Subject: Arm for machine tending

We build robots for foundries and machine shops and sell them through dealers. We need a floor-mounted six-axis arm with an air gripper and forklift lifting points, 3,000 a year. Works cost, without the cabinet, should stay under €26,000. Our works machines castings and cuts gears. It hobs and mills straight teeth, but it can't grind teeth or cut spiral bevels.

The flange must carry 165 kg, tooling included, and the last three axes must hold 921, 921 and 461 N m. We need 2.4 m from the first axis to the wrist centre, stations all round with no dead sector, and 110° of wrist bend each way. The first three axes should reach 90°/s and the last three 130°/s. The flange should repeat within 0.3 mm. The first three axes need hard stops to ISO 10218-1.

The gripper handles castings of up to 10 kg, 366 ± 1 mm between flat end faces. One end has a round boss, 120 mm across and 12 mm high. It must not drop a part when power or air fails. We have air at 7 bar.

Our floor plates have eight M20 threads at (±270, ±230) and (±230, ±270) mm. The tool face is ISO 9409-1-125-6-M10. Our cabinet has 200 V servo amplifiers: three of 32 A (89 A peak) and three of 11 A (27 A peak).

Dealers unload with a fork truck whose tines are 150 × 60 mm and spread to 1,000 mm between centres. The machine may weigh 1,400 kg, and any two lifting points must bear 6,900 N each. It must keep its position count while unplugged. A fitter must be able to change a motor without taking the arm apart. Chips and coolant reach everything.

The designer's answer:

**1. What the shoulder has to hold**

The payload weighs 165 × 9.81 = 1,620 N. I make the links 1,075 and 1,080 mm long, with the shoulder 312 mm ahead of axis 1 and the forearm 225 mm above the elbow. At 76° of forward lean the wrist centre reaches 312 + 1,043 + 1,103 = 2,458 mm. Stations at 2.4 m are then served with the elbow still bent.

In that pose the flange lies 2.36 m from the shoulder. The bend axis's 921 N m let the payload's centre lie 0.35 m beyond the flange, about 2.70 m out, where it asks 1.62 × 2.70 = 4.4 kN m. The arm's own weight adds about 5.1 kN m (estimate), 9.5 in all. A forearm 200 mm longer would add 1.62 × 0.2 = 0.3 kN m, and the drive could hold that only briefly.

A motor on 32 A gives 25.6 N m. Through 216:1 with 20% loss that is 4.42 kN m. A lower ratio loses torque. At 4,000 rpm this one still gives 111°/s.

**2. Springs carry the other half**

- A drive without help would need twice the amplifier's current.
- A counterweight 0.6 m behind the shoulder would weigh 5,100 / (9.81 × 0.6) = 870 kg, which breaks the mass limit.
- A spring balancer pulls on an eye 232 mm behind the shoulder. At full lean it gives 53 N/mm × 432 mm = 22.9 kN on a lever of 224 mm, or 5.1 kN m. The drive keeps 4.4 kN m.

One spring of the same outside diameter and stress needs 27 mm wire and about 9.5 working coils. It would go solid at about 310 mm, but only 466 − 232 = 234 mm remain at full stroke. Three nested springs fit.

The balancer swings between two cheeks. The outer cheek is a separate casting, the outrigger, because cast on it would keep the milling head from the shoulder seat.

**3. A full circle, and still a hard stop**

A fixed stop with a 40 mm lug, a 60 mm post and two 65 mm buffers takes 230 mm on a 262 mm radius, a dead sector of 50°. Instead the turret's lug tips a dog on the base from one buffer to the other, which leaves ±180°.

All six buffers are mild steel cups. The shoulder's peak of 12,250 N m puts 58 kN on a cup at 212 mm, or 82 MPa in its 5 mm wall. In a runaway the cup folds and is replaced.

**4. Wrist motors over the elbow**

Three wrist motors weigh 43 kg. At the wrist they would add 43 × 9.81 × 1.04 m = 0.4 kN m, and the shoulder would need 4.8 kN m against 4.42. They sit over the elbow and drive three nested shafts through the forearm. The price is that rolling the wrist also turns the bend and twist motors.

The wheels on these shafts have 65, 60 and 55 teeth. Each motor then draws out with its pinion at least 1 mm clear of the wheels behind it.

**5. Straight teeth, kept ahead of the reducers**

The works can't grind teeth or cut spiral bevels, and buying them in would strain the cost aim. So all teeth are straight and case hardened, and every gear pair lies ahead of a cycloidal reducer, which divides its backlash. In the bend train the 0.15 mm of each pair adds up to 0.008 rad at the reducer's input. Divided by 45, that is 0.04 mm at the flange.

| Axis | Drive's continuous torque | Reducer's rating | Needed |
|---|---|---|---|
| Swing, 180:1 | 3,580 N m | 3,140 | acceleration only |
| Shoulder, 216:1 | 4,420 | 4,900 | 4,370 |
| Elbow, 216:1 | 4,420 | 4,900 | 2,680 for the payload, about 1,100 for the forearm |
| Roll, 148:1 | 1,010 | 1,030 | 921 |
| Bend, 151:1 | 970 | 980 | 921 |
| Twist, 86:1 | 539 | 490 | 461 |

These allow 20% loss in a reducer and 3% in each gear pair. The reducers' own bearings carry the joints; the bend axis has a ball bearing on its far side as well.

**6. Iron where it is stiff, aluminium where it is far out**

Base, turret, lower arm, elbow and wrist housings are ductile iron. The lower arm is a closed box with 14 mm walls, since the load hangs about 0.3 m to its side and twists it. The forearm is A356, 142 mm outside with an 11 mm wall. Its plain tube weighs 5 kg against 13 kg in iron.

**7. Cables up the middle**

The swing reducer is hollow. A pipe of 90 mm bore keeps its grease from the harness, which has about 0.7 m along axis 1 to twist in. A cone grommet sheds chips and coolant. Past the shoulder and elbow the harness lies in loops, clamped on both sides of each joint. The wrist line has a loop for each axis. Four D cells in the base keep the encoder counts.

**8. One jaw is the datum**

Two linked jaws would centre the part but give no fixed datum. I use two separate air cylinders of 40 mm bore. The inner one closes at 7 bar with 730 N and, with the jaws side by side, stays on its end stop. The outer one clamps at 5 bar with 520 N. The closed gap is 364 mm, so a 366 mm part keeps the outer jaw off its stop. The valve has a detent and each cylinder a check valve, so the grip survives a loss of power, and one of air until the cylinders leak down.

**9. Lifting**

Four bolted bars carry box-section pockets, 180 × 80 mm inside and 960 mm apart. With 6,900 N on a pocket, the 45 mm bar bends at its bolt holes: 6,900 × 203 mm over 15,800 mm³ is 89 MPa, about a quarter of S355's yield. The pocket's walls are 10 mm thick. Even taken as free at its edges, over a 150 mm tine its roof bears 3,450 × 52.5 mm over 2,000 mm³, or 91 MPa. A 6 mm roof would bear 3,450 × 56.5 mm over 720 mm³, or 271 MPa. Yield is only 1.3 times that, too little for a lift.

**Making, at 3,000 a year**

- Castings: sand moulds with cores. Patterns pay at this volume. Drafted walls, raised seats, holes drilled in jigs.
- Gears: 16MnCr5, turned, hobbed or milled, hardened; bores and journals ground.
- Drive shafts and balancer pins: 42CrMo4, turned; the seats of the shafts and the eye pin ground.
- Plates and brackets: laser or plasma cut; fork brackets and gripper frame welded; warning plates printed.
- Springs: coiled, shot peened and preset by a spring maker.
- Bought: motors, reducers, bearings, seals, rails, cylinders, valve, sockets.

**Assembly and service**

1. Base: swing stop, fork brackets, cable pipe, swing reducer, centre gear.
2. Lower the turret with its outrigger and bolt it from above through sixteen wells.
3. Shoulder reducer, lower arm, shoulder motor.
4. Close the balancer in a press, push it in between the cheeks from the rear with the arm upright, fit its pins; add the swing motor.
5. Build the elbow with its shafts and wheels at the bench and join it to the arm; add motors and forearm.
6. Build the wrist outward from the roll reducer. Its keyed stems slide into the shafts, so it comes off as one unit.
7. Glue on the warning plates. Harness, connector panel, gripper, grease; set the zeros.

The shoulder and elbow motors are freed by a draw bolt behind a grease plug.

**Check against the brief**

- 165 kg with tooling: met at the flange, where it takes 3.8 of 4.42 kN m at the shoulder. With its centre 0.35 m from the flange it takes 4.4 kN m at full reach. That is barely under 4.42 and rests on an estimate of the arm's weight, which must be checked with the thicker elbow; until then I don't count the need as met out there. With the gripper on top of 165 kg at the flange it is about 5.0 kN m, over the continuous rating.
- Wrist moments: met, with 5% to spare on bend after the assumed losses, which help a drive that only holds.
- Reach: met, 2,458 mm. Full circle: met. Bend: met, ±125°.
- Speed: met by the gearing, 110°/s for the first three axes, 150°/s or more for the wrist; with full load at full reach it is to be tested.
- Repeatability: to be tested.
- Hard stops: fitted; folding under a runaway is to be tested. ISO 10218-1 also asks for a means of fitting adjustable stops on axis 1. The base has no seats for them yet and must get them.
- Gripper: part size met, with a gap of 364 mm shut and 424 mm open. Dry, the liner's rubber holds 300 N against the casting's 98 N; wet, it is to be tested. How long the shut-in air holds after a failure isn't shown and must be measured. The inner jaw keeps its stop with only 210 N. Straight below the work it also bears both slides and the casting, about 30 kg or 290 N, so there it can leave its stop and the datum is lost. The inner cylinder must grow to 50 mm bore, which leaves about 630 N.
- Floor, flange and amplifiers: met, with eight 24 mm holes over the plates' threads, six M10 on 125 mm, and drive torques worked out at the cabinet's currents.
- Mass: met, 1,250 kg by estimate. Lifting: met, at most 91 MPa in the pockets against a yield of 355.
- Position count: met for about 12 weeks, as six encoders at 1 mA draw on cells of about 12 Ah. Whether dealers store it longer must be asked. Motor change: met, but the arm must be propped and tied down first, since the brake leaves with the motor. Left free, the arm can sink and crush someone. With the forearm upright at full lean it can also fly up, since the springs' 5.1 kN m outdo the arm's 5.1 − 1.1 = 4.0. Two plates warn of both and name the two motors: one on the plinth under the swing motor, in sight of the shoulder motor, and one below the elbow motor. The wrist motors take their brakes along too, so a heavy tool can drop. It must be propped or taken off first, and the plates have yet to say so.
- Chips and coolant: seals and grommet fitted; to be tested.
- Cost: not costed; a priced parts list must be set against the €26,000. Straight teeth, one motor size for three axes and one reducer for two serve it.

Trade-offs:

- The springs reach about 800 MPa at full lean, so they depend on peening and presetting. Their fatigue life from 360 MPa up to that isn't shown; the spring maker must work it out before release.
- The elbow casting sees about 200 MPa at peak torque (estimate). Repeated, that can crack the iron and drop the forearm. Its walls must be thickened to suit the iron's fatigue strength, which adds weight for the shoulder.
- The conduit flexes on radii of about 123 mm at the shoulder and 88 mm at the elbow, where 135 mm is advised. Its life is to be tested. A crack would let coolant in to the 200 V cores, so both loops must be widened to 135 mm; their room beside the arm has to be worked out, and the shoulder's loop must still lift clear of the rear stop.
- The wrist line's loops stand out beside the wrist and can snag. They need a sprung guide to draw them in, which the model lacks.

The model that follows has neither the thicker elbow nor the wider loops, no seats for adjustable stops and no warning for the wrist motors. All four, and the springs' unproven fatigue life, hold up its release, for people's safety.

design.py (build123d, millimetres) builds the pieces and their assembly, and ends with product, the parts list, where each made piece names the folder of its shop programs. Its other words: bodies: what moves as one, the first standing still; joins: how the copies of a body hold; joints: a tree, each at 0 in the pose drawn; stops: copies that meet at the end of a range; loops: pins that close a linkage; couples: gears, screws, belts and cables; followers: pushed along until they touch; springs: their two ends; order: each copy with the way it comes from, and how far; show: about six seconds of the product at work; stands: false if it is held, hung or bolted down; mounted: what a wall, door or bench holds; pushed: stays until it is moved on; yearly: how many are made in a year; spec: the ratings, loads, sizes and flows of such a product; drives: what moves each axis; tools: tool points with their payload; harnesses: wires and cables with their ends, holds and runs, cut to length. Part 1 of 5:

FILE: design.py
"""Floor-mounted six-axis arm for 165 kg, with forklift brackets and a two-cylinder gripper."""

import math
from functools import cache
from types import SimpleNamespace as Sizes

from build123d import *


# ---------------------------------------------------------------- axes
SHOULDER_OFFSET = 312
SHOULDER_HEIGHT = 670
ARM_LENGTH = 1075
ELBOW_RISE = 225
FOREARM_LENGTH = 1080
FLANGE_DISTANCE = 215
LEAN_BACK, LEAN_FORWARD = 60, 76

# ---------------------------------------------------------------- fits and standard sizes
DRAFT = 1.5
LEAD_IN = 0.5
EDGE_CHAMFER = 2
EDGE_BREAK = 0.3  # the programs cut it on the edges that a hand meets
TOOLING_HOLE = 9  # holds a casting on the mill
PRESS = 0.04  # shaft over hole, two made pieces
PIN_PRESS = 0.025  # on the ground shank of a diamond pin, s6 in a reamed hole
SEAT = 0.01  # on a bearing's tight ring, k5 or M6; its other ring slides, in H7 or on g6
SLIP = 0.04  # shaft under hole
RUN = 0.1
BACKLASH = 0.15  # of the spur gears
SHIM = 0.5  # chosen in steps of 0.05, to set each mitre pair to that same backlash
O_RING_GROOVE = 1.6  # for a 2 mm cord
PITCH = {3: 0.5, 4: 0.7, 5: 0.8, 6: 1, 8: 1.25, 10: 1.5, 12: 1.75, 16: 2, 20: 2.5, 24: 3}
CLEARANCE = {3: 3.4, 4: 4.5, 5: 5.5, 6: 6.6, 8: 9, 10: 11, 12: 13.5, 16: 17.5}
HEAD = {3: 5.5, 4: 7, 5: 8.5, 6: 10, 8: 13, 10: 16, 12: 18, 16: 24}  # ISO 4762
BUTTON = {4: (7.6, 2.2), 5: (9.5, 2.75), 6: (10.5, 3.3), 8: (14, 4.4), 10: (17.5, 5.5)}  # ISO 7380
KEY = Sizes(w=6, h=4, seat=2.5, rise=1.7, play=0.3, slot=6.06, short=12, wheel=14, long=20)  # DIN 6885-3
KEYWAY_EASE = 0.07  # D10, over the width of a key that comes with its motor or reducer; the end screw clamps the hub
CIRCLIPS = {35: (33, 1.5, 4), 62: (65, 2, 5.5), 72: (75, 2.5, 6.5)}  # DIN 471 and 472: groove, thickness, width
CIRCLIP_LAND = 5
END_WASHER = {5: (18, 1.5), 8: (28, 3), 10: (42, 4)}
HARD_WASHER = (10.5, 20, 2)  # ISO 7089, 300 HV
PLUGS = {8: (1, 8), 10: (1, 8), 20: (1.5, 10)}  # DIN 906: pitch and length. The 1:16 taper of plug and thread is left off

# ---------------------------------------------------------------- base
BASE = Sizes(x=343, y=300, corner=30, rear=422, box_y=261, box_x=347, hole=24, holes=((270, 230), (230, 270)))
BASE_Z = Sizes(under=5, floor=24, foot=42, pad=45, hood=154, box=162, deck=178, seat=215, top=219)
TOWER = Sizes(foot=255, top=190, wall=18, tunnel=195, roof=12)
FRONT_FOOT = ((165, 300), (165, 244), (238, 169), (293, 169), (343, 199), (343, 270), (313, 300))
REAR_FOOT = ((165, 300), (165, 244), (238, 169), (320, 169), (343, 217), (343, 270), (313, 300))
FOOT_PAD = ((208, 297), (208, 245), (245, 208), (322, 208), (322, 286), (311, 297))
CORNERS = ((-1, -1), (-1, 1), (1, 1), (1, -1))
FORK = Sizes(x=295, w=100, inner=252, outer=542, t=45, holes=((-30, 279), (5, 276)))  # half the robot bends a bar to a quarter of its yield
POCKET = Sizes(y=480, w=200, h=100, length=120, wall=10, r=15)
PANEL = Sizes(x=390, z=84, w=488, h=124, t=5, window=(450, 98), hood=(498, 128), frame=17, gasket=2)
PANEL_SCREWS = [(y, z) for y in (-235, 235) for z in (-45, 45)] + [(y, z) for y in (-80, 80) for z in (-56, 56)]
SOCKET = Sizes(w=43, cut=35, holes=32, t=5, height=27, back=8)  # heavy-duty series B
POWER_SOCKET = Sizes(place=(10, -27), length=140, cut=112, holes=130)  # size 24B
SIGNAL_SOCKET = Sizes(place=(-15, 27), length=80, cut=48, holes=70)  # size 6B, so that neither plug fits the other's socket
BATTERY = Sizes(place=(132, 0), size=76, flange=92, holes=(83, 83), depth=72)
BOARD = Sizes(place=(-118, 0), w=120, h=70, t=1.6, holes=(110, 60), lift=11)
USER_SOCKET, EARTH_STUD = (68, 27), (40, 6)
WEEP_HOLE = 8
AIR_INLET = Sizes(x=366, z=118, out=22, d=32, stem=90)
PIPE = Sizes(d=100, bore=90, flange=140, t=8, circle=122, top=420, spigot=7.5, groove=(-5, -2.3), o_ring=96)
# The swing's stop: a lug on the turret tips a dog over against either buffer, which leaves the turret a little more than a full turn
SWING_TRAVEL = 180
DOG = Sizes(r=250, z=75, w=60, t=25, length=200, tilt=21, buffer=145, pivot=25, shoulder=50, thread=(20, 27), play=2, boss=(76, 68))
DOG_SEAT = DOG.shoulder - DOG.t - DOG.play  # of the screw's shoulder in the base; the play takes up the plate's tolerance
DOG_CHEEK = ((-298, 118), (-298, 186), (-200, 186), (-80, 150), (-80, 118))
SWING_LUG = Sizes(r0=240, r1=285, z=235, cast=232, w=40, root=80)

# ---------------------------------------------------------------- motors and reducers
LARGE = Sizes(size=174, corner=230, flange=18, pilot=114.3, lip=5, circle=200, bolt=12, stator=165, brake=212, plate=222, cap=262,
              shaft=35, length=79, key=(10, 3), thread=10, bearing=(40, 80, 18), magnet=100, seal=122, socket=40, radial=True)
SMALL = Sizes(size=130, corner=166, flange=12, pilot=110, lip=4, circle=145, bolt=8, stator=160, brake=202, plate=210, cap=250,
              shaft=24, length=41, key=(8, 3), thread=8, bearing=(30, 62, 16), magnet=72, seal=114, socket=26, radial=False)
MOTOR_GAP = 140  # motor face to reducer face at shoulder and elbow
# Cycloidal reducers. z runs from the case's mounting face toward the carrier's face.
# The O-rings of case and carrier lie between the grease and every bolt hole that leads outside.
SWING = Sizes(start=-28, case=((380, 0), (440, 30), (380, 74)), inside=-28, bore=330, journal=280, race=24, face=80, head=300, hollow=170,
              case_bolts=(12, 412, 16), carrier_bolts=(16, 224, 12), o_rings=(386, 286))
SWING_BOLTS = Sizes(angles=(35, 47, 59, 71), hole=14, well=20, grip=28)  # four in each quarter, where a driver reaches them from above
MAIN = Sizes(start=-12, case=((284, 0), (334, 22), (284, 98)), inside=-12, bore=250, journal=206, race=24, face=106, head=226, hollow=60,
             case_bolts=(12, 308, 16), carrier_bolts=(16, 172, 12), dowels=[(86, 0)], pilot=120, o_rings=(288, 134))
ROLL = Sizes(start=-8, case=((150, 0), (206, 24), (175, 52)), inside=2, bore=165, journal=147, race=11, face=57, head=164, hollow=70,
             case_bolts=(8, 189, 12), carrier_bolts=(8, 136, 12), pilot=96, o_rings=(170, 108))
BEND = Sizes(start=-38, case=((164, -10), (198, 0), (164, 24)), inside=-35, bore=154, journal=136, race=13, face=27, head=160, hollow=44,
             case_bolts=(6, 188, 16), carrier_bolts=(8, 118, 10), dowels=[(-62, 0)], pilot=102, o_rings=(172, 146))
TWIST = Sizes(start=-6, case=((120, 0), (202, 26), (160, 42)), inside=2, bore=146, journal=122, race=9, face=48, head=160, hollow=44,
              case_bolts=(8, 182, 8), carrier_bolts=(10, 104, 6), pilot=70, square=170, o_rings=(152, 74))
RATIOS = {"Swing": 45, "Main": 216, "Roll": 57, "Bend": 45, "Twist": 65}

# ---------------------------------------------------------------- turret
TURRET_Z = Sizes(under=BASE_Z.seat + SWING.face, flange=335, ceiling=372, dome=396, plinth=420, motor=422)
TURRET = Sizes(r=228, room=184, pinion_room=39, plinth=90, plinth_end=238, front=-361, ring=170, recess=143, face=-94, side=98, bevel=(50, 26), tooling=((-50, 229), (50, 229)))
HEEL = (-85, 450, -32)  # centre and radius of the hollow behind the upright
SHELF = Sizes(tip=-540, flat=-521, under=330, top=388)
WING = Sizes(x0=-150, x1=225, y=-276, joint=-228, bolts=[(x, -252) for x in (-125, -60, 5, 70, 135, 200)], dowels=((-92, -252), (168, -252)))
SWING_GEARS = Sizes(module=2.5, pinion=24, wheel=96, z=338, width=25, circle=148)
SWING_MOTOR_Y = SWING_GEARS.module * (SWING_GEARS.pinion + SWING_GEARS.wheel) / 2
LUG = Sizes(r0=178, r1=246, top=4, under=-28, y=-27, knee=-128, root=-213, overrun=1)
# Each stop is a mild steel cup. It bears its drive's peak torque unharmed; in a runaway it folds, and is then replaced.
# At full speed and load the shoulder's takes 3.5 kJ in 16 mm at 220 kN, the swing's 4.6 kJ in 39 mm at 118 kN, and the elbow's 1 kJ in 9 mm.
BUFFER = Sizes(d=50, floor=6, r=212, y=-58)
SHOULDER_CUP, SWING_CUP, ELBOW_CUP = Sizes(wall=5, h=42), Sizes(wall=3, h=65), Sizes(wall=3, h=32)
OUTRIGGER = Sizes(x0=-169, x1=237, y=-397, chamfer=42, tail=352, under=340, top=372, tooling=((100, 546), (30, 416), (168, 416)))

# ---------------------------------------------------------------- balancer; z runs rearward from the trunnions
BALANCER = Sizes(x=100, y=-189, d=288, bore=262, front=-122, seat=-100, rear=357, dome=393, cap=407, cap_d=163, boss=147, thread=268, wall=15, jacks=134)
BALANCER_DROP = 24  # under axis 2, so that the arm clears the housing until its rear buffer has folded
TRUNNION_HEIGHT = SHOULDER_HEIGHT - BALANCER_DROP
CHEEK = Sizes(gap=153, t=55, r=52)
TRUNNION = Sizes(d=40, flange=90, t=7, circle=68, length=72, bush=48, collar=(58, 5), depth=12)
EYE = Sizes(r=232, pin=25, collar=30, flange=60, t=6, circle=45, lug=34, slot=28, ball=20, outer=-262, inner=-145)
ROD = Sizes(d=40, front=-126, piston=350, thread=24, end=396)
PISTON = Sizes(d=248, t=22, hub=6, recess=56, back=BALANCER.dome - BALANCER.wall - 1)
GUIDE = Sizes(d=70, collar=80, front=-132, end=60, bore=42, bush=48, length=30, press=0.1)
# Three nested springs give 53 N/mm: 10.5 kN with the arm upright, and 23 kN or 5.1 kN m at full lean.
# They are preset and shot peened. Their stress starts at about 360 MPa, and rises by 310 MPa to 60 degrees of lean and by 450 to the full lean.
# They are wound right, left and right, and stand 5 mm apart on steps in the housing and on the piston.
SPRING_PRELOAD, SPRING_STEP = 200, 5
SPRINGS = {"Outer": Sizes(d=248, wire=21, coils=6.75, seat=BALANCER.seat, fitted=466),
           "Middle": Sizes(d=196, wire=17, coils=8.25, seat=BALANCER.seat + SPRING_STEP, fitted=457),
           "Inner": Sizes(d=152, wire=13, coils=10.75, seat=BALANCER.seat + 2 * SPRING_STEP, fitted=448)}
GUIDE_SEAT_END = BALANCER.seat + len(SPRINGS) * SPRING_STEP

# ---------------------------------------------------------------- lower arm; origin on axis 2
ARM = Sizes(hub=192, skirt=-116, parting=-259, outer=-372, recess=155, floor=-240, top_hub=143, top_rim=110, top_recess=104, top_floor=-276, wall=14)
ELBOW_FACE = -119
ARM_SEAT, ARM_TOP_SEAT = TURRET.face - MAIN.face, ELBOW_FACE - MAIN.face
# Height, front, rear, outer side, inner side. The beam bows forward to clear the balancer
ARM_ROWS = ((0, -186, 150, -263, -124), (108, -191, 128, -286, -130), (215, -192, 72, -314, -152), (322, -192, 48, -346, -182),
            (430, -192, 36, -368, -204), (538, -192, 28, -372, -218), (645, -189, 24, -372, -227), (752, -180, 26, -371, -232),
            (860, -167, 48, -366, -234), (968, -152, 92, -356, -234), (1075, -134, 128, -344, -234))
HATCH = Sizes(places=((-80, -194, 460), (-82, -220, 680)), w=104, length=154, window=(60, 110), t=6, lean=10, screws=((-40, -25), (40, -25), (40, 25), (-40, 25)))
WARNING = Sizes(length=110, w=64, t=1, r=5)  # fits between the screws of a hatch cover
ARM_EARTH_BOSS = Sizes(x=-150, y=-210, z=560, d=22)
ARM_BOSSES = Sizes(places=((-173, 540), (-146, 620)), d=27, y=-382)

# ---------------------------------------------------------------- elbow housing; origin on axis 3
# Along the forearm, stations count forward from the wrist motors' face.
MOTOR_FACE = -138
STATION = Sizes(rim=22, wall=94, front=125, forearm=128, tip=671, wrist=FOREARM_LENGTH + MOTOR_FACE)
GEAR_CASE = ((-163, -54), (-62, -70), (-10, -128), (116, -128), (116, 148), (-25, 148), (-163, 90))
PLATE_SCREWS = ((-152, -16), (-57, -60), (-4, -114), (106, 11), (76, 138), (-30, 134), (-100, 104), (-152, 54))
PLATE_DOWELS, PLATE_PLUG = ((-118, -47), (103, 111)), (-22, -53)
DOWEL = Sizes(d=10, length=30, deep=18, proud=12)  # ISO 8734
DIAMOND = Sizes(length=1.4, width=0.7)  # in diameters: the rhombus that leaves a diamond pin two narrow lands
WRIST_GEARS = Sizes(module=2, teeth=90, width=17, puller=14, puller_circle=82)
WHEEL_TEETH = {"roll": 65, "bend": 60, "twist": 55}  # stepped, so that each pinion draws out 1 mm clear of the other wheels
PINION_HOLE = 78
WRIST_CENTRES = WRIST_GEARS.module * WRIST_GEARS.teeth / 2
WRIST_MOTORS = {"roll": (168, 65), "bend": (60, 45), "twist": (-41, 25)}  # angle round the forearm, station of the gears
THROAT_WINDOW = Sizes(d=60, y=-50, z=-14, end=164, corner=20)  # carries the throat's core, and lets its sand out
# Two webs round the fork where the throat leaves the barrel and the motor's pad: centre and radius of the hollow, sides, and the corners behind it
THROAT_WEBS = (Sizes(centre=(-134, 147), r=32, y=(-115, -63), corners=((-180, 147), (-180, 40), (0, 0))),
               Sizes(centre=(-118, 65), r=30, y=(-63, 17), corners=((-157, 33), (-80, -70), (-80, 65))))
ELBOW_POST = Sizes(x=-194, z=200, low=110, d=44, y=-223, root=-128)
# The elbow's stop: the post meets a buffer on either end of a rib on the lower arm
ELBOW_TRAVEL = (-80, 210)
ELBOW_RIB = Sizes(w=58, y=-170, buffer=-198, back=28, overrun=2)
FOREARM = Sizes(d=142, wall=11, root=272, root_t=21, tip=212, circle=240, bolts=16, hole=13, grip=11, pilot=190, register=5)
ROLL_TUBE = Sizes(d=60, bore=45, seat=55, bearing=109, relief=12, press=0.06, hub=65, nose=36, retainers=100)
BEND_TUBE = Sizes(d=42, bore=30, seat=38, socket=32, slot=25, socket_depth=74)
TWIST_SHAFT = Sizes(d=26, seat=20, socket=18, slot=23.5, start=16, end=175, nose=34)
END_PLAY, RELIEF = 0.5, 0.5  # of the two inner shafts; and off their diameter, where a bearing only passes

# ---------------------------------------------------------------- wrist; origin at the wrist centre
WRIST = Sizes(nose=45, half=42, side=-52, blend=12, boss=-66, boss_r=52, flange_r=84, flange=30, face=57, neck=119, neck_x=100, flat=55, cored=50, cored_x=12,
              step=157, step_x=182, hole=10, rim=175, rim_x=191, end=STATION.wrist - STATION.tip - ROLL.face)
GEAR_BORE = 20
MITRE = Sizes(module=2.5, teeth=20, toe=18, heel=27, back=31)
BEND_STEM = Sizes(journal=63, key=76, end=93, bore=24)
BEND_GEARS = Sizes(module=2, pinion=28, wheel=47, y=36, width=13, neck=42, bore=24, key=(8, 3))
CLUSTER_X = BEND_GEARS.module * (BEND_GEARS.pinion + BEND_GEARS.wheel) / 2
CLUSTER_CAP = Sizes(d=82, t=7, bore=62, pin=14, flat=23, end_play=0.05, screws=[(36, a) for a in (-105, -35, 35, 105)])
NEEDLE_CUP = Sizes(width=12, play=0.03)  # HK1412: F8 under its needles, for an h6 pin
THRUST = Sizes(bore=20, d=35, cage=2, washer=1)  # needle cage AXK 2035 between two washers AS 2035
CLUSTER_END = WRIST.face - CLUSTER_CAP.t - SHIM - THRUST.washer
CLUSTER_RECESS = CLUSTER_END - THRUST.cage - THRUST.washer
CLUSTER_PIN_END = MITRE.toe - CLUSTER_CAP.end_play
SEAL_PLATE = Sizes(r=82, lobe=47, lobe_x=84, t=3, screws=[(46, a) for a in (-50, 0, 50)])
SIDE_GEARS = Sizes(module=2, first=52, second=44, hub=87, start=90, web=100, end=105)
CROSS_X = -SIDE_GEARS.module * (SIDE_GEARS.first + SIDE_GEARS.second) / 2
CARTRIDGE = Sizes(d=56, flange=80, start=32, seat=75, end=88, circle=67, spacer=30)
TILT = Sizes(front=-149, flange=-131, waist=-106, ring_r=108, ring=66, ring_face=87, boss=-68, case=-76, case_floor=-88, case_face=-109, case_r=61, cover=7, floor=14, wall=6)
SIDE_CASE = ((-149, -61), (25, -61), (61, -25), (61, 25), (25, 61), (-149, 61))
SIDE_SCREWS = [(x, side * z) for x, z in ((-140, 52), (-55, 52), (23, 56), (56, 23)) for side in (-1, 1)]
BEND_COVER = Sizes(d=202, step=108, small=176, band=118, rim=133, end=137, wall=6, sink=5)
BEND_DOWEL = Sizes(d=6, length=18)
TOOL_FLANGE = Sizes(d=160, t=18, circle=125, bore=80, dowel=10, recess=48)  # ISO 9409-1-125-6-M10

# ---------------------------------------------------------------- gripper; origin on the tool flange, slides measured from its middle
GRIP = Sizes(flange=210, flange_t=15, register=3, w=195, end=-613, middle=-384, top=-16, under=-36, window=108, rib=12)
RAIL = Sizes(y=75, w=20, h=15.5, length=460, pitch=60, holes=8)  # size 20 profile rail
CARRIAGE = Sizes(places=(85, 160), w=42, length=69, h=28, holes=32)
SLIDE = Sizes(inner=54, outer=219, notch=164, notch_w=80, t=15, top=GRIP.under - CARRIAGE.h)
JAW = Sizes(face=195, t=20, h=140, screws=(-84, -44, 44, 84), rebate=9)
NEST = Sizes(t=15, screws=((-80, 30), (80, 30), (0, 22)))
GRIP_HEIGHT = 51  # the inner jaw's pads face the middle of the outer jaw's liner
LINER = Sizes(t=6, facing=2, sink=2.5, w=194, h=98, corner=3, screws=((-70, GRIP_HEIGHT), (70, GRIP_HEIGHT)))
BIG_PADS = ((-115, GRIP_HEIGHT), (115, GRIP_HEIGHT))
SMALL_PADS = ((93, 118), (52, 126), (-78, 122))  # set back, to keep a rim of the work off the jaw
CYLINDER = Sizes(size=52, tube=46, tie_rods=38, rod=16, z=-51, foot=68, end=144, stroke=30, feet=(6.5, 137), ports=(27, 117), port_y=19, port_h=14)  # 40 mm bore
ROD_PLATE = Sizes(w=54, t=12, h=40)
SWITCH = Sizes(places=((136, -1), (-61, 1)), z=-70, dog=5, gap=1.5, thread=28, length=39)  # each sees a screw head on its slide when the jaw is shut
SWITCH_PLATE = Sizes(w=20, t=15, step=7, low=-11, foot=35, high=53)
RIB_CLAMP, RIB_CLAMP_TILT = (265, 79), 45
VALVE = Sizes(x=0, y=76, length=130, w=36, h=48)

# ---------------------------------------------------------------- harness fittings
CLAMP = Sizes(wall=3, w=20, tab=2, reach=18, bores=(32, 38, 16))  # DIN 3016
MAST = Sizes(t=10, rise=234, screws=((0, -75), (36, -105)))  # from the trunnion
GUARD = Sizes(d=56, bore=50, start=400, length=466, flare=2, clamps=(-108, 190))  # the harness fills 40% of its bore
BRACKET = Sizes(w=50, t=6, r=8, holes=30, clamp=14)
TURRET_LEG = Sizes(angle=58, r=152, foot=46, leg=138, across=15, tilt=135)
ELBOW_LEG = Sizes(angle=-57, r=148, foot=30, leg=224, across=-15, tilt=0)  # points along the lower arm near the middle of the elbow's travel
WRIST_BRACKET = Sizes(t=6, y=-88, screws=((207, -25), (207, 25)), rear=WRIST.end + 2, clamp=(280, 136))  # its foot ends short of the roll reducer's case
BEARINGS = {"6901": (12, 24, 6), "6705": (25, 32, 4), "6005": (25, 47, 12), "16007": (35, 62, 9), "6207": (35, 72, 17), "6708": (40, 50, 6),
            "6011": (55, 90, 18), "6816": (80, 100, 10), "6824": (120, 150, 16)}
SEALED = ("6705", "6708", "6011")  # these lie outside the grease rooms
TIGHT_OUTSIDE = ("6708", "6816")  # pressed in by the outer ring; all others are pressed on by the inner one
# Radial shaft seals: shaft, seat, width. Three shut the elbow's gear case, two the wrist's neck, and one the far side of axis 5.
LIP_SEALS = {"Roll wheel seal": (ROLL_TUBE.hub, 85, 8), "Bend tube seal": (40, 50, 4), "Twist shaft seal": (24, 31, 4),
             "Bend stem seal": (35, 80, 8), "Twist stem seal": (22, 28, 4), "Pivot seal": (CARTRIDGE.flange, 90, 5), "Roll input seal": (ROLL.hollow, 80, 7)}

X, Y, Z = Vector(1, 0, 0), Vector(0, 1, 0), Vector(0, 0, 1)
UP, DOWN = (Align.CENTER, Align.CENTER, Align.MIN), (Align.CENTER, Align.CENTER, Align.MAX)


# ================================================================ sketches and features
def frame(origin, z, x=None):
    return Location(Plane(origin, x_dir=x or (Y if abs(Vector(z).X) > 0.5 else X), z_dir=z))


def polar(r, angle, centre=(0, 0)):
    return centre[0] + r * math.cos(math.radians(angle)), centre[1] + r * math.sin(math.radians(angle))


def circle_of(d, count, start=None):
    return [polar(d / 2, (180 / count if start is None else start) + 360 * k / count) for k in range(count)]


def grid_of(dx, dy, centre=(0, 0)):
    return [(centre[0] + i * dx / 2, centre[1] + j * dy / 2) for i, j in CORNERS]


def spots(place, points):
    return [place * Pos(*point) for point in points]


def steps(start, *rungs):
    """Corners (r, z) of a stepped round; each rung is a diameter and where it ends."""
    starts = [start, *(end for _, end in rungs)]
    return [(d / 2, z) for (d, end), begin in zip(rungs, starts) for z in (begin, end)]


def outline(points, radius=0):
    """A polygon, its corners rounded if a radius is given."""
    points = list(points)
    if sum(a[0] * b[1] - b[0] * a[1] for a, b in zip(points, points[1:] + points[:1])) < 0:
        points.reverse()
    face = Face(Wire.make_polygon(points))
    return face.fillet_2d(radius, face.vertices()) if radius else face


def section(outside, inside=None, edge=LEAD_IN):
    """The half section of a round piece, with a lead-in on each square outer corner."""
    points = [Vector(p) for p in (*outside, *(inside or [(0, outside[0][1]), (0, outside[-1][1])])[::-1])]
    corners = []
    for a, b, c in zip(points[-1:] + points, points, points[1:] + points[:1]):
        before, after = (b - a).normalized(), (c - b).normalized()
        broken = edge and b.X > 0 and before.cross(after).Z > 0.99 and min((b - a).length, (c - b).length) > 1.9 * edge
        corners += [b - before * edge, b + after * edge] if broken else [b]
    return Plane.XZ * outline((p.X, p.Y) for p in corners)


def blended(points, radii):
    """The half section of a cast round, with a radius at the numbered corners."""
    face = outline(points)
    for k, radius in radii.items():
        face = face.fillet_2d(radius, [face.vertices().sort_by_distance((*points[k], 0))[0]])
    return Plane.XZ * face


def belt(*wheels):
    """The outline stretched counter-clockwise round circles (x, y, r); a negative radius is a hollow."""
    lines = []
    for (x0, y0, r0), (x1, y1, r1) in zip(wheels, wheels[1:] + wheels[:1]):
        out = math.degrees(math.atan2(y1 - y0, x1 - x0) - math.acos((r0 - r1) / math.hypot(x1 - x0, y1 - y0)))
        lines.append(Edge.make_line(polar(r0, out, (x0, y0)), polar(r1, out, (x1, y1))))
    arcs = [Edge.make_tangent_arc(a @ 1, a % 1, b @ 0) for a, b in zip(lines, lines[1:] + lines[:1]) if (a @ 1 - b @ 0).length > 1e-6]
    face = Face(Wire(lines + arcs))
    return face if face.normal_at().Z > 0 else -face


def disc(r, centre=(0, 0)):
    return Face(Wire.make_circle(r, Plane((*centre, 0))))


def drafted(face, height, edge=0, taper=DRAFT):
    """A cast boss or pocket that narrows along z, its far edge rounded."""
    with BuildPart() as boss:
        extrude(face, height, dir=Z, taper=taper)
        if edge:
            fillet(boss.faces().sort_by(Axis.Z)[-1].edges(), edge)
    return boss.part


def sideways(face, y0, y1, edge=0, taper=DRAFT):
    """The same from y0 to y1, for a face drawn in (x, z)."""
    boss = Plane.XZ * drafted(face, abs(y1 - y0), edge, taper)
    return Pos(0, y0, 0) * (boss if y1 < y0 else boss.mirror(Plane.XZ))


def spun(face, place):
    """A half section revolved about the z axis of that place."""
    return place * Solid.revolve(face, 360, Axis.Z)


def drilled(d, depth):
    Cylinder(d / 2, depth, align=DOWN, mode=Mode.SUBTRACT)


def pointed(d, depth):
    """A hole that ends in a 118 degree cone."""
    add(spun(Plane.XZ * outline([(0, 0), (d / 2, 0), (d / 2, -depth), (0, -depth - 0.3 * d)]), Pos()), mode=Mode.SUBTRACT)


def bored(*seats):
    add(spun(section(bore_wall(*seats), edge=0), Pos()), mode=Mode.SUBTRACT)


def bore_wall(*seats, top=0):
    """Seats that narrow step by step, each a diameter and its depth, with a lead-in on all but the reliefs."""
    wall = []
    for (d, depth), mouth in zip(seats, (0, *(depth for _, depth in seats))):
        wall += [(d / 2 + LEAD_IN, -mouth), (d / 2, -mouth - LEAD_IN)] if depth - mouth > 3 else [(d / 2, -mouth)]
        wall.append((d / 2, -depth))
    return [(r, top + z) for r, z in reversed(wall)]


def tap_drill(m, pitch=None):
    return round(m - (pitch or PITCH[m]), 1)


def tapped(m, depth, pitch=None):
    """A blind thread with the tap drill's hole under it."""
    core, bottom = tap_drill(m, pitch), depth + math.ceil(2.5 * (pitch or PITCH[m]))
    add(spun(section(steps(-bottom, (core, -depth), (m, 0)), edge=0), Pos()), mode=Mode.SUBTRACT)


def grease_way(depth, pitch=None):
    """A drilling into a gear room, tapped M10 for a nipple or a plug."""
    add(spun(section(steps(-depth, (tap_drill(10, pitch), -12), (10, 0)), edge=0), Pos()), mode=Mode.SUBTRACT)


def circlip_groove(d):
    groove, t, _ = CIRCLIPS[d]
    return make_ring(*sorted((groove, 2 * d - groove)), t + RUN)


def counterbored(m, depth, sink):
    add(spun(section(steps(-depth, (CLEARANCE[m], -sink), (HEAD[m] + 1, 0)), edge=0), Pos()), mode=Mode.SUBTRACT)


def keyseat(d, z, length):
    """The seat of a parallel key on the +x side of a shaft."""
    extrude(Plane((d / 2 - KEY.seat, 0, z), x_dir=Z, z_dir=X) * slot(length, KEY.w), KEY.h, mode=Mode.SUBTRACT)


def key_slot(d, end, length):
    """An open slot through the +x wall of a socket, in which the key of the shaft slides."""
    extrude(Plane((0, 0, end), x_dir=Z, z_dir=X) * slot(2 * length, KEY.slot), d, mode=Mode.SUBTRACT)


def keyway(bore, width=KEY.w, rise=KEY.rise):
    Box(bore / 2 + rise, width, 1000, align=(Align.MIN, Align.CENTER, Align.CENTER), mode=Mode.SUBTRACT)


def slot(length, width):
    return belt(((width - length) / 2, 0, width / 2), ((length - width) / 2, 0, width / 2))


def half_tooth(module, teeth, r):
    """Half the angle that a 20 degree involute tooth takes at radius r."""
    pitch_r, pressure = module * teeth / 2, math.radians(20)
    here = math.acos(min(1, pitch_r * math.cos(pressure) / r))
    return math.degrees((math.pi * module - BACKLASH) / (4 * pitch_r) + math.tan(pressure) - pressure - math.tan(here) + here)


def spur_teeth(module, teeth, start, width):
    """Cuts the gaps of a spur gear; a tooth stands on +x."""
    pitch_r = module * teeth / 2
    root, over = pitch_r - 1.25 * module, pitch_r + 1.1 * module
    foot = max(root, pitch_r * math.cos(math.radians(20)))
    at = lambda r, side: polar(r, 180 / teeth + side * (180 / teeth - half_tooth(module, teeth, r)))
    edges = [Edge.make_line(at(r, -1), at(r, 1)) for r in (root, over)]
    for side in (-1, 1):
        edges.append(Edge.make_three_point_arc(at(foot, side), at((foot + over) / 2, side), at(over, side)))
        if foot > root:
            edges.append(Edge.make_line(at(root, side), at(foot, side)))
    gap = Pos(0, 0, start) * Solid.extrude(Face(Wire(edges)), Z * width)
    add([Rot(0, 0, 360 * k / teeth) * gap for k in range(teeth)], mode=Mode.SUBTRACT)


def mitre_gap():
    """One side of a mitre gear's gap on the back cone, from root to tip, about the +x half plane; the apex is the origin."""
    cone, teeth = MITRE.module * MITRE.teeth / math.sqrt(2), MITRE.teeth * math.sqrt(2)
    foot, over = cone * math.cos(math.radians(20)), cone + 1.2 * MITRE.module
    flank = [polar(r, 180 / teeth - half_tooth(MITRE.module, teeth, r)) for r in (foot, (foot + over) / 2, over)]
    height, half = flank[0]
    root = [(height - 0.6 * half, 0), (height - 0.42 * half, 0.6 * half)]
    return [Vector(h / math.sqrt(2), w, (2 * cone - h) / math.sqrt(2)) for h, w in root + flank]


def mitre_head():
    """The turned corners of a mitre gear's blank, from toe to heel."""
    pitch_r, rise = MITRE.module * MITRE.teeth / 2, MITRE.module / math.sqrt(2)
    return [(MITRE.toe * (pitch_r + rise) / (pitch_r - rise), MITRE.toe), (pitch_r + rise, pitch_r - rise), (pitch_r + rise, MITRE.heel)]


def mitre_teeth():
    bottom, _, *flank = mitre_gap()
    other = [Vector(p.X, -p.Y, p.Z) for p in flank]
    rims = [Wire([Edge.make_three_point_arc(*(p * k for p in arc)) for arc in (flank[::-1], (flank[0], bottom, other[0]), other)]
                 + [Edge.make_line(other[-1] * k, flank[-1] * k)]) for k in (0.6, 1.2)]
    gap = Solid.make_loft(rims, ruled=True)
    add([Rot(0, 0, 360 * (k + 0.5) / MITRE.teeth) * gap for k in range(MITRE.teeth)], mode=Mode.SUBTRACT)


def meshed(driver, driver_teeth, place, teeth, pitch_point):
    """Turns a gear's place about its axis until its teeth fall into those of the driver."""
    angles, ways = [], []
    for plane in (Plane(driver), Plane(place)):
        local = plane.to_local_coords(Vector(pitch_point))
        angles.append(math.degrees(math.atan2(local.Y, local.X)))
        ways.append(plane.z_dir.cross(Vector(pitch_point) - plane.origin))
    sense = math.copysign(1, ways[0].dot(ways[1]))
    return place * Rot(0, 0, (angles[1] - (180 + sense * angles[0] * driver_teeth) / teeth) % (360 / teeth))


# ================================================================ places that several pieces share
SHOULDER_XZ = (-SHOULDER_OFFSET, SHOULDER_HEIGHT)
AXIS_2 = Pos(-SHOULDER_OFFSET, 0, SHOULDER_HEIGHT)
AXIS_3 = AXIS_2 * Pos(0, 0, ARM_LENGTH)
AXIS_5 = AXIS_3 * Pos(-FOREARM_LENGTH, 0, ELBOW_RISE)
TOOL = AXIS_5 * Pos(-FLANGE_DISTANCE, 0, 0)
ON_PANEL = frame((PANEL.x, 0, PANEL.z), X)
SWING_SEAT = frame((0, 0, TURRET_Z.under), -Z)
SWING_LUG_TIP = frame(((SWING_LUG.r0 + SWING_LUG.r1) / 2, 0, SWING_LUG.z), -Z)
SWING_MOTOR_SEAT = frame((0, SWING_MOTOR_Y, TURRET_Z.motor), -Z)
SHOULDER_SEAT = AXIS_2 * frame((0, TURRET.face, 0), -Y, Z)
ELBOW_SEAT = frame((0, ELBOW_FACE, 0), -Y)
GEAR_CASE_REAR = frame((MOTOR_FACE, 0, ELBOW_RISE), X)
FORWARD = GEAR_CASE_REAR * Rot(180, 0, 0)
BEND_SEAT = frame((0, TILT.ring_face, 0), -Y)
TWIST_SEAT = frame((TILT.front, 0, 0), -X)
TRUNNIONS = frame((BALANCER.x, BALANCER.y, TRUNNION_HEIGHT), X)
PIN_SEATS = [frame((BALANCER.x, BALANCER.y + side * (CHEEK.gap + CHEEK.t), TRUNNION_HEIGHT), Y * side) for side in (1, -1)]
OVER = Rot(180, 0, 0)
ROOF_CLAMP = frame((225, -44, BASE_Z.box - TOWER.roof), -Z, Y)
MAST_SEAT = PIN_SEATS[0] * OVER
MAST_SCREWS = [spot * OVER for spot in spots(MAST_SEAT, MAST.screws)]
DOG_PIVOT = frame((-DOG.r, 0, DOG.z), -X, Z)
TURRET_BRACKET = AXIS_2 * Rot(0, -TURRET_LEG.angle, 0) * frame((TURRET_LEG.r, TURRET.side, 0), Y, X)
ELBOW_BRACKET = Rot(0, -ELBOW_LEG.angle, 0) * frame((ELBOW_LEG.r, -20, 0), Y, Z)
USER_BOX = Pos(-212, 45, ELBOW_RISE + 152)
FOREARM_CLAMP = frame((14, -FOREARM.d / 2 - 6, 330), -Y, -X)
WRIST_PAD = frame((0, WRIST_BRACKET.y, 0), -Y)
HEAD_CLAMP = Pos(-36, -85, TILT.case_r) * Rot(0, 0, -165)
EYE_PIN_SEAT = frame((EYE.r, EYE.outer, -BALANCER_DROP), -Y)
TURRET_NIPPLES = [Pos(-62, -62, TURRET_Z.plinth), AXIS_2 * Rot(0, 50, 0) * Pos(0, -30, TURRET.ring)]
ELBOW_NIPPLES = [Rot(0, 90, 0) * Pos(0, -95, 167), Pos(-200, -22, ELBOW_RISE + 152)]
WRIST_NIPPLE = Pos(0, 0, WRIST.nose - 1)
# The wrist is greased with one outlet open at a time: from the nose through the bend reducer, from the nose to the side case, and from there through the twist reducer
SIDE_PLUG = Pos(-30, 30, TILT.cover)
BEND_PLUG = Pos(0, -50, BEND_COVER.end)
TWIST_PLUG = Rot(0, 0, 220) * frame((TOOL_FLANGE.d / 2, 0, -11.5), X)
BASE_PLUG = frame((0, TOWER.top + 2, 201), Y)
BASE_EARTH = frame((BASE.box_x + TOWER.roof, -204, 56), X)
TURRET_EARTH = AXIS_2 * Rot(0, 55, 0) * frame((0, TURRET.side, 155), Y)
ARM_EARTH = frame((ARM_EARTH_BOSS.x, ARM_EARTH_BOSS.y, ARM_EARTH_BOSS.z), Y)


def up(z):
    return Pos(0, 0, z)


def buffer_seat(angle, sense):
    """The face under a shoulder buffer that the arm's lug meets at this angle above the forward horizontal."""
    return AXIS_2 * Rot(0, angle, 0) * frame((-BUFFER.r, BUFFER.y, -sense * SHOULDER_CUP.h), Z * sense)


CHANNEL_ENDS = [buffer_seat(LUG.under - LEAN_FORWARD - LUG.overrun, 1), buffer_seat(LUG.top + LEAN_BACK + LUG.overrun, -1)]
BUFFER_SEATS = [end * up((BUFFER.y - TURRET.face + 5) * math.tan(math.radians(DRAFT))) * Rot(sense * DRAFT, 0, 0) for end, sense in zip(CHANNEL_ENDS, (1, -1))]
DOG_BUFFER_SEATS = [DOG_PIVOT * Rot(0, 0, side * DOG.tilt) * frame((DOG.buffer, side * (DOG.w / 2 + SWING_CUP.h), (DOG.t + DOG.play) / 2), -Y * side) for side in (-1, 1)]


def elbow_buffer_seat(travel, height, sense):
    """The face under the buffer that the post's end at this height meets, a little past the end of the travel."""
    angle = math.degrees(math.atan2(ELBOW_POST.x, height)) + travel + sense * ELBOW_RIB.overrun
    return up(ARM_LENGTH) * Rot(0, angle, 0) * frame((sense * (ELBOW_POST.d / 2 + ELBOW_CUP.h), ELBOW_RIB.buffer, math.hypot(ELBOW_POST.x, height)), -X * sense)


ELBOW_RIB_ENDS = [elbow_buffer_seat(*end) for end in zip(ELBOW_TRAVEL, (ELBOW_POST.low, ELBOW_POST.z), (-1, 1))]
ELBOW_BUFFER_SEATS = [end * Rot(0, DRAFT, 0) for end in ELBOW_RIB_ENDS]


def case_holes(reducer):
    _, circle, count = reducer.case_bolts
    if reducer is SWING:
        return [polar(circle / 2, end + side * angle) for end in (0, 180) for side in (-1, 1) for angle in SWING_BOLTS.angles]
    if reducer is TWIST:
        return [polar(circle / 2, corner + side) for corner in (45, 135, 225, 315) for side in (-9, 9)]
    return circle_of(circle, count)


def bend_cover_screws():
    return circle_of(BEND.case_bolts[1], 8)


def bend_dowels():
    return [(BEND.case_bolts[1] / 2, 0)]


def carrier_holes(reducer):
    _, circle, count = reducer.carrier_bolts
    return circle_of(circle, count + 2)[1:-1] if reducer is BEND else circle_of(circle, count, 15 if reducer is TWIST else None)


def motor_holes(motor):
    return circle_of(motor.circle, 4)


def wrist_motor_centres():
    return [polar(WRIST_CENTRES, angle) for angle, _ in WRIST_MOTORS.values()]


# ================================================================ base
@cache
def base_skin():
    x, y, c = BASE.x, BASE.y, BASE.corner
    with BuildPart() as skin:
        with Locations(up(BASE_Z.under)):
            add(drafted(outline([(-x, c - y), (c - x, -y), (x - c, -y), (x, c - y), (x, -BASE.box_y), (BASE.rear, -BASE.box_y), (BASE.rear, BASE.box_y),
                                 (x, BASE.box_y), (x, y - c), (x - c, y), (c - x, y), (-x, y - c)]), BASE_Z.floor - BASE_Z.under))
            for (x0, x1), half in (((BASE.box_x, BASE.rear), BASE.box_y), ((60, BASE.box_x + 40), TOWER.tunnel)):
                add(drafted(outline([(x0, -half), (x1, -half), (x1, half), (x0, half)]), BASE_Z.box - BASE_Z.under, 8))
                fillet(skin.edges(Select.NEW), 8)
        # The panel's hood stands lower than the box, so that a vise takes it
        step = outline([(PANEL.x - 8, BASE_Z.box + 1), (PANEL.x, BASE_Z.hood), (BASE.rear, BASE_Z.hood), (BASE.rear, BASE_Z.box + 1)])
        extrude(Plane.XZ * step, BASE.box_y, both=True, mode=Mode.SUBTRACT)
        for i, j in CORNERS:
            foot = outline((i * a, j * b) for a, b in (FRONT_FOOT if i < 0 else REAR_FOOT))
            extrude(foot, BASE_Z.under)
            add(up(BASE_Z.under) * drafted(foot, BASE_Z.foot - BASE_Z.under))
            extrude(up(BASE_Z.foot) * outline((i * a, j * b) for a, b in FOOT_PAD), BASE_Z.pad - BASE_Z.foot)
        # Datum lugs that the base is pushed against, and the front pad
        for centre, size in (((-289, -y), (40, 8)), ((298, -y), (28, 8)), ((-x, -250), (8, 36)), ((-x, 250), (8, 36)), ((-156, y), (38, 12)), ((378, BASE.box_y), (40, 6))):
            add(up(BASE_Z.under) * drafted(outline(grid_of(*size, centre)), 25))
        for back, height in ((0, 46), (10, 16)):  # the earth screw's boss
            add(up(BASE_Z.floor) * drafted(outline(grid_of(24, 30, (BASE.box_x - back, BASE_EARTH.position.Y))), height))
        extrude(up(2) * outline(grid_of(35, 54, (17.5 - x, 0))), BASE_Z.under - 2)
        # Tower
        revolve(blended([(0, BASE_Z.floor - 2), (TOWER.foot + 22, BASE_Z.floor - 2), (TOWER.foot - 8, BASE_Z.floor + 4), (TOWER.top + 2, 185), (TOWER.top, BASE_Z.top), (0, BASE_Z.top)],
                        {2: 25, 3: 80, 4: 5}), Axis.Z)
        # The swing dog's boss, and a cheek for each of its buffers, which also ribs the tower
        add(dog_boss())
        for seat in DOG_BUFFER_SEATS:
            cheek = up(BASE_Z.under) * drafted(outline((a, math.copysign(b, seat.position.Y)) for a, b in DOG_CHEEK), 200, 3)
            add(cheek.split(Plane(seat), Keep.BOTTOM))
    return skin.part


def dog_boss():
    """Its face is milled where the dog turns."""
    length, width = DOG.boss
    return up(BASE_Z.floor) * drafted(outline(grid_of(length, width, (length / 2 - DOG.r - 4, 0))), DOG.z + DOG.w / 2 - BASE_Z.floor)


def tapered_rib(face, half):
    """An upright rib on a face drawn in (x, z), thinning toward its top."""
    box = face.bounding_box()
    wedge = up(box.min.Y) * drafted(outline(grid_of(box.size.X + 40, 2 * half, (box.center().X, 0))), box.size.Y + 1)
    return (wedge & Solid.extrude(Plane.XZ.offset(-half - 1) * face, Y * (-2 * half - 2))).solids()


@cache
def base_room():
    """The cable way from the panel to axis 1"""
    roof, inner = BASE_Z.box - TOWER.roof, TOWER.tunnel - TOWER.roof
    with BuildPart() as room:
        revolve(blended([(0, BASE_Z.floor), (TOWER.foot - 8 - TOWER.wall, BASE_Z.floor), (TOWER.top + 4 - TOWER.wall, BASE_Z.deck), (PIPE.d / 2 - 4, BASE_Z.deck),
                         (PIPE.d / 2 - 4, BASE_Z.top + 10), (0, BASE_Z.top + 10)], {1: 12, 2: 20, 3: 15}), Axis.Z)
        with Locations(up(BASE_Z.floor)):
            add(drafted(outline([(60, -inner), (PANEL.x - PANEL.frame, -inner), (PANEL.x - PANEL.frame, inner), (60, inner)]), roof - BASE_Z.floor, 6))
        extrude(ON_PANEL * up(BASE.box_x + TOWER.roof - PANEL.x) * outline(grid_of(*PANEL.window), 12), 60)
        extrude(ON_PANEL * up(-PANEL.gasket) * outline(grid_of(*PANEL.hood), 12), 42)
        add(dog_boss(), mode=Mode.SUBTRACT)
    return room.part


def make_base():
    with BuildPart() as base:
        add(base_skin())
        add(base_room(), mode=Mode.SUBTRACT)
        with Locations(up(BASE_Z.top)):
            bored((SWING.head, BASE_Z.top - BASE_Z.seat), (PIPE.d, BASE_Z.top - BASE_Z.seat + 8))
        with Locations(up(BASE_Z.seat)):
            with Locations(carrier_holes(SWING)):
                tapped(16, 26)
            with Locations(circle_of(PIPE.circle, 4)):
                tapped(6, 12)
        # The swing reducer's grease leaves beside the pipe's flange
        drain = (PIPE.flange + SWING.hollow) / 4
        with Locations((0, drain, BASE_Z.seat)):
            pointed(11, 21)
        with Locations(BASE_PLUG):
            grease_way(BASE_PLUG.position.Y - drain, PLUGS[10][0])
        with Locations([frame((0, side * (TOWER.foot + 10), BASE_Z.floor + WEEP_HOLE / 2 + 0.5), Y * side) for side in (-1, 1)]):
            drilled(WEEP_HOLE, 50)
        with Locations(BASE_EARTH):
            tapped(5, 10)
        with Locations(up(BASE_Z.pad)):
            with Locations([(i * a, j * b) for i, j in CORNERS for a, b in BASE.holes]):
                drilled(BASE.hole, BASE_Z.pad)  # for M20 floor bolts
            with Locations(fork_holes()):
                tapped(16, 29)
        with Locations(spots(ON_PANEL * up(-PANEL.gasket), PANEL_SCREWS)):
            tapped(5, 10)
        with Locations(DOG_PIVOT):
            Box(DOG.w + 10, DOG.boss[1], 5, align=UP, mode=Mode.SUBTRACT)
            bored((DOG.pivot, DOG_SEAT))
            tapped(DOG.thread[0], DOG_SEAT + DOG.thread[1] + 4)
        with Locations(DOG_BUFFER_SEATS):
            tapped(10, 17)
        with Locations(air_seat()):
            drilled(12, 40)
        with Locations(ROOF_CLAMP):
            drilled(CLEARANCE[6], TOWER.roof)
    return base.part


def air_seat():
    return frame((AIR_INLET.x, -BASE.box_y, AIR_INLET.z), -Y)


def fork_holes():
    return [(i * (FORK.x + a), j * b) for i, j in CORNERS for a, b in FORK.holes]


def fork_outline():
    """The inner end narrows, to clear the floor bolts' washers."""
    half = FORK.w / 2
    return outline([(7 - half, FORK.inner), (half - 34, FORK.inner), (half, FORK.inner + 46), (half, FORK.outer), (-half, FORK.outer), (-half, FORK.inner + 46)], 3)


def make_fork_bar():
    with BuildPart() as bar:
        extrude(fork_outline(), FORK.t)
        with Locations(spots(up(FORK.t), FORK.holes)):
            drilled(CLEARANCE[16], FORK.t)
    return bar.part


def make_fork_pocket():
    with BuildPart() as pocket:
        with BuildSketch(Plane.YZ):
            RectangleRounded(POCKET.w, POCKET.h, POCKET.r)
            RectangleRounded(POCKET.w - 2 * POCKET.wall, POCKET.h - 2 * POCKET.wall, POCKET.r - POCKET.wall, mode=Mode.SUBTRACT)
        extrude(amount=POCKET.length / 2, both=True)
    return pocket.part


def buffer_cup(size):
    """Screwed down by its floor, so that its rim meets the blow"""
    b = BUFFER
    with BuildPart() as cup:
        revolve(section(steps(0, (b.d, size.h)), steps(0, (0, b.floor), (b.d - 2 * size.wall, size.h))), Axis.Z)
        with Locations(up(b.floor)):
            drilled(CLEARANCE[10], b.floor)
    return cup.part


def make_stop_buffer():
    return buffer_cup(SHOULDER_CUP)


def make_swing_buffer():
    return buffer_cup(SWING_CUP)


def make_elbow_buffer():
    return buffer_cup(ELBOW_CUP)


def make_swing_dog():
    """It lies on one buffer until the turret's lug tips it over to the other"""
    with BuildPart() as dog:
        extrude(belt((0, 0, DOG.w / 2), *((DOG.length - 12, side * (DOG.w / 2 - 12), 12) for side in (-1, 1))), DOG.t)
        with Locations(up(DOG.t)):
            drilled(DOG.pivot, DOG.t)
    return dog.part

def socket_holes():
    return [hole for socket in (POWER_SOCKET, SIGNAL_SOCKET) for hole in grid_of(socket.holes, SOCKET.holes, socket.place)]


def battery_holes():
    return grid_of(*BATTERY.holes, BATTERY.place)


def make_connector_panel():
    """Closes the base's rear"""
    with BuildPart() as panel:
        with BuildSketch():
            RectangleRounded(PANEL.w, PANEL.h, 9)
            for socket in (POWER_SOCKET, SIGNAL_SOCKET):
                with Locations(socket.place):
                    RectangleRounded(socket.cut + 1, SOCKET.cut + 1, 1, mode=Mode.SUBTRACT)
            with Locations(BATTERY.place):
                RectangleRounded(BATTERY.size + 1, BATTERY.size + 1, 16, mode=Mode.SUBTRACT)
        extrude(amount=PANEL.t)
        with Locations(up(PANEL.t)):
            for d, places in ((CLEARANCE[5], PANEL_SCREWS), (4, socket_holes() + battery_holes()), (4.2, grid_of(*BOARD.holes, BOARD.place)), (12, [USER_SOCKET]), (5, [EARTH_STUD])):
                with Locations(places):
                    drilled(d, PANEL.t)
    return panel.part


def make_encoder_board():
    """Joins the six encoder cables to the signal socket and the backup cells, and earths their screens"""
    with BuildPart() as board:
        Box(BOARD.w, BOARD.h, BOARD.t, align=UP)
        with Locations(spots(up(BOARD.t), grid_of(*BOARD.holes))):
            drilled(3.2, BOARD.t)
    return board.part


def make_cable_pipe():
    """Keeps the swing gears' grease from the harness"""
    length = PIPE.top - BASE_Z.seat
    with BuildPart() as pipe:
        revolve(section(steps(-PIPE.spigot, (PIPE.d - RUN, PIPE.groove[0]), (PIPE.d - 2 * O_RING_GROOVE, PIPE.groove[1]), (PIPE.d - RUN, 0), (PIPE.flange, PIPE.t), (PIPE.d, length)),
                        steps(-PIPE.spigot, (PIPE.bore, length)), 1), Axis.Z)
        with Locations(spots(up(PIPE.t), circle_of(PIPE.circle, 4))):
            drilled(CLEARANCE[6], PIPE.t)
    return pipe.part


# ================================================================ turret
def upright_outline():
    """Its heel runs out in a hollow on the motor plinth, which shares the shoulder's moment with the dome"""
    return belt((*SHOULDER_XZ, TURRET.ring), (TURRET.front + 6, 306, 6), (-190, 306, 6), (-70, 384, 8), (-70, 408, 8), HEEL)


def stop_channel():
    """The way of the arm's lug round the shoulder ring, between the two buffers."""
    low, high = (Plane(end) for end in CHANNEL_ENDS)
    ends = [(p.X, p.Z) for p in (low.from_local_coords((60, 0, 0)), low.from_local_coords((-90, 0, 0)), high.from_local_coords((-90, 0, 0)), high.from_local_coords((60, 0, 0)))]
    sector = outline([ends[0], ends[1], (-700, 300), (-700, 950), ends[2], ends[3]])
    return ((disc(LUG.r1 + 8, SHOULDER_XZ) - disc(TURRET.ring + 1, SHOULDER_XZ)) & sector).face()


@cache
def turret_skin():
    z, inner = TURRET_Z, BALANCER.y + CHEEK.gap
    horn = Plane(CHANNEL_ENDS[1])
    with BuildPart() as skin:
        revolve(blended([(0, z.under), (TURRET.r, z.under), (TURRET.r, z.flange), (TURRET.r - 16, z.dome - 10), (0, z.dome + 4)], {2: 30, 3: 24}), Axis.Z)
        add(sideways(upright_outline(), 0, TURRET.side, 4))
        add(sideways(upright_outline(), 0, TURRET.face))
        add(sideways(outline([(SHELF.tip, SHELF.top), (SHELF.tip, 366), (SHELF.flat, SHELF.under), (-340, SHELF.under), (-340, 416)], 4), 0, TURRET.face + 2, 2))
        # Horn for the rear buffer, inner cheek, motor plinth and wing
        corners = [(p.X, p.Z) for p in (horn.from_local_coords((a, 0, b)) for a, b in ((0, -72), (140, -80), (130, -20), (70, 4), (-28, 4), (-28, -12)))]
        add(sideways(outline(corners, 5), 0, TURRET.face + 4, 2, 1.1))
        cheek = belt((BALANCER.x, TRUNNION_HEIGHT, CHEEK.r), (62, 384, 6), (204, 376, 6))
        add([sideways(cheek, 0, y, 3) for y in (inner, inner + CHEEK.t)])
        fillet(skin.edges(Select.NEW), 8)
        plinth = belt((12 - TURRET.plinth, z.plinth - 14, 14), (4 - TURRET.plinth, 310, 8), (TURRET.plinth - 4, 310, 8), (TURRET.plinth - 12, z.plinth - 14, 14))
        add([sideways(plinth, 0, y, 3, 1) for y in (-TURRET.plinth, TURRET.plinth_end)])
        add(sideways(outline([(WING.x0, z.under), (WING.x1, z.under), (WING.x1, z.flange), (WING.x0, z.flange)]), -20, WING.y, taper=0))
        extrude(Pos(0, SWING_MOTOR_Y, z.motor) * outline(grid_of(LARGE.size - 4, LARGE.size - 4), 10), -16)
        # The lug that meets the swing dog
        g = SWING_LUG
        lug = outline([(g.r0, g.cast), (g.r1, g.cast), (g.r1, z.flange), (TURRET.r - 30, z.ceiling + 8), (TURRET.r - 30, z.under + 4), (g.r0, z.under + 4)], 6)
        for side in (-1, 1):
            flank = Plane((0, side * g.w / 2, g.z), z_dir=(0, side * (z.under - g.z), (g.w - g.root) / 2))
            add(sideways(lug, 0, side * g.root / 2, 2).split(flank, Keep.BOTTOM))
        # The bevel on the shoulder ring's front edge
        front = -SHOULDER_OFFSET - TURRET.ring
        bevel = outline([(front, TURRET.side - TURRET.bevel[1]), (front + 2 * TURRET.bevel[0], TURRET.side + TURRET.bevel[1]), (front, TURRET.side + TURRET.bevel[1])])
        extrude(up(SHOULDER_HEIGHT) * bevel, TURRET.ring, both=True, mode=Mode.SUBTRACT)
        # Motor recess, reducer room, lug channel and the pockets between the ribs
        motor_face = TURRET.face + MOTOR_GAP
        add(sideways(disc(TURRET.recess, SHOULDER_XZ), TURRET.side + 1, motor_face - 4, 10), mode=Mode.SUBTRACT)
        add(sideways(disc(LARGE.corner / 2 + 2, SHOULDER_XZ), motor_face - 5, motor_face))
        add(sideways(disc(52, SHOULDER_XZ), motor_face + 5, 0), mode=Mode.SUBTRACT)
        add(sideways(disc(130, SHOULDER_XZ), TURRET.face - 5, 0, 12), mode=Mode.SUBTRACT)
        add(sideways(stop_channel(), TURRET.face - 5, LUG.y + 5), mode=Mode.SUBTRACT)
        add(sideways(belt((-380, 478, 14), (-334, 336, 14), (-262, 336, 14), (-205, 385, -30), (-148, 432, 14), (-155, 566, 9), (*SHOULDER_XZ, -TURRET.ring - 2)),
                     TURRET.side + 1, 12, 8), mode=Mode.SUBTRACT)
        add(sideways(belt((-500, 362, 11), (-258, 352, 12), (-258, 384, 12), (-360, 384, 12)), TURRET.face - 5, -18, 6), mode=Mode.SUBTRACT)
        add(sideways(belt((-163, 550, 16), (-153, 432, 19)), TURRET.face - 5, -18, 6), mode=Mode.SUBTRACT)
    return skin.part


@cache
def turret_room():
    """The swing gears' room, with its ways up to the motor and the harness"""
    with BuildPart() as room:
        revolve(blended([(0, TURRET_Z.under - 10), (TURRET.room, TURRET_Z.under - 10), (TURRET.room, TURRET_Z.ceiling), (0, TURRET_Z.ceiling)], {2: 6}), Axis.Z)
        with Locations((0, 0, TURRET_Z.ceiling - 10), (0, SWING_MOTOR_Y, TURRET_Z.ceiling - 10)):
            Cylinder(PIPE.d / 2 + 3, TURRET_Z.motor + 20 - TURRET_Z.ceiling, align=UP)
        with Locations((0, SWING_MOTOR_Y, TURRET_Z.ceiling)):
            Cylinder(TURRET.pinion_room, 50, align=DOWN)
    return room.part


def turret_bores():
    """Diameter and height of the seats on axis 1: reducer, centre gear's bearing, relief, lip seal"""
    return ((SWING.case[0][0], TURRET_Z.under - SWING.start + 2), (BEARINGS["6824"][1], 390), (138, 393), (120, 405))
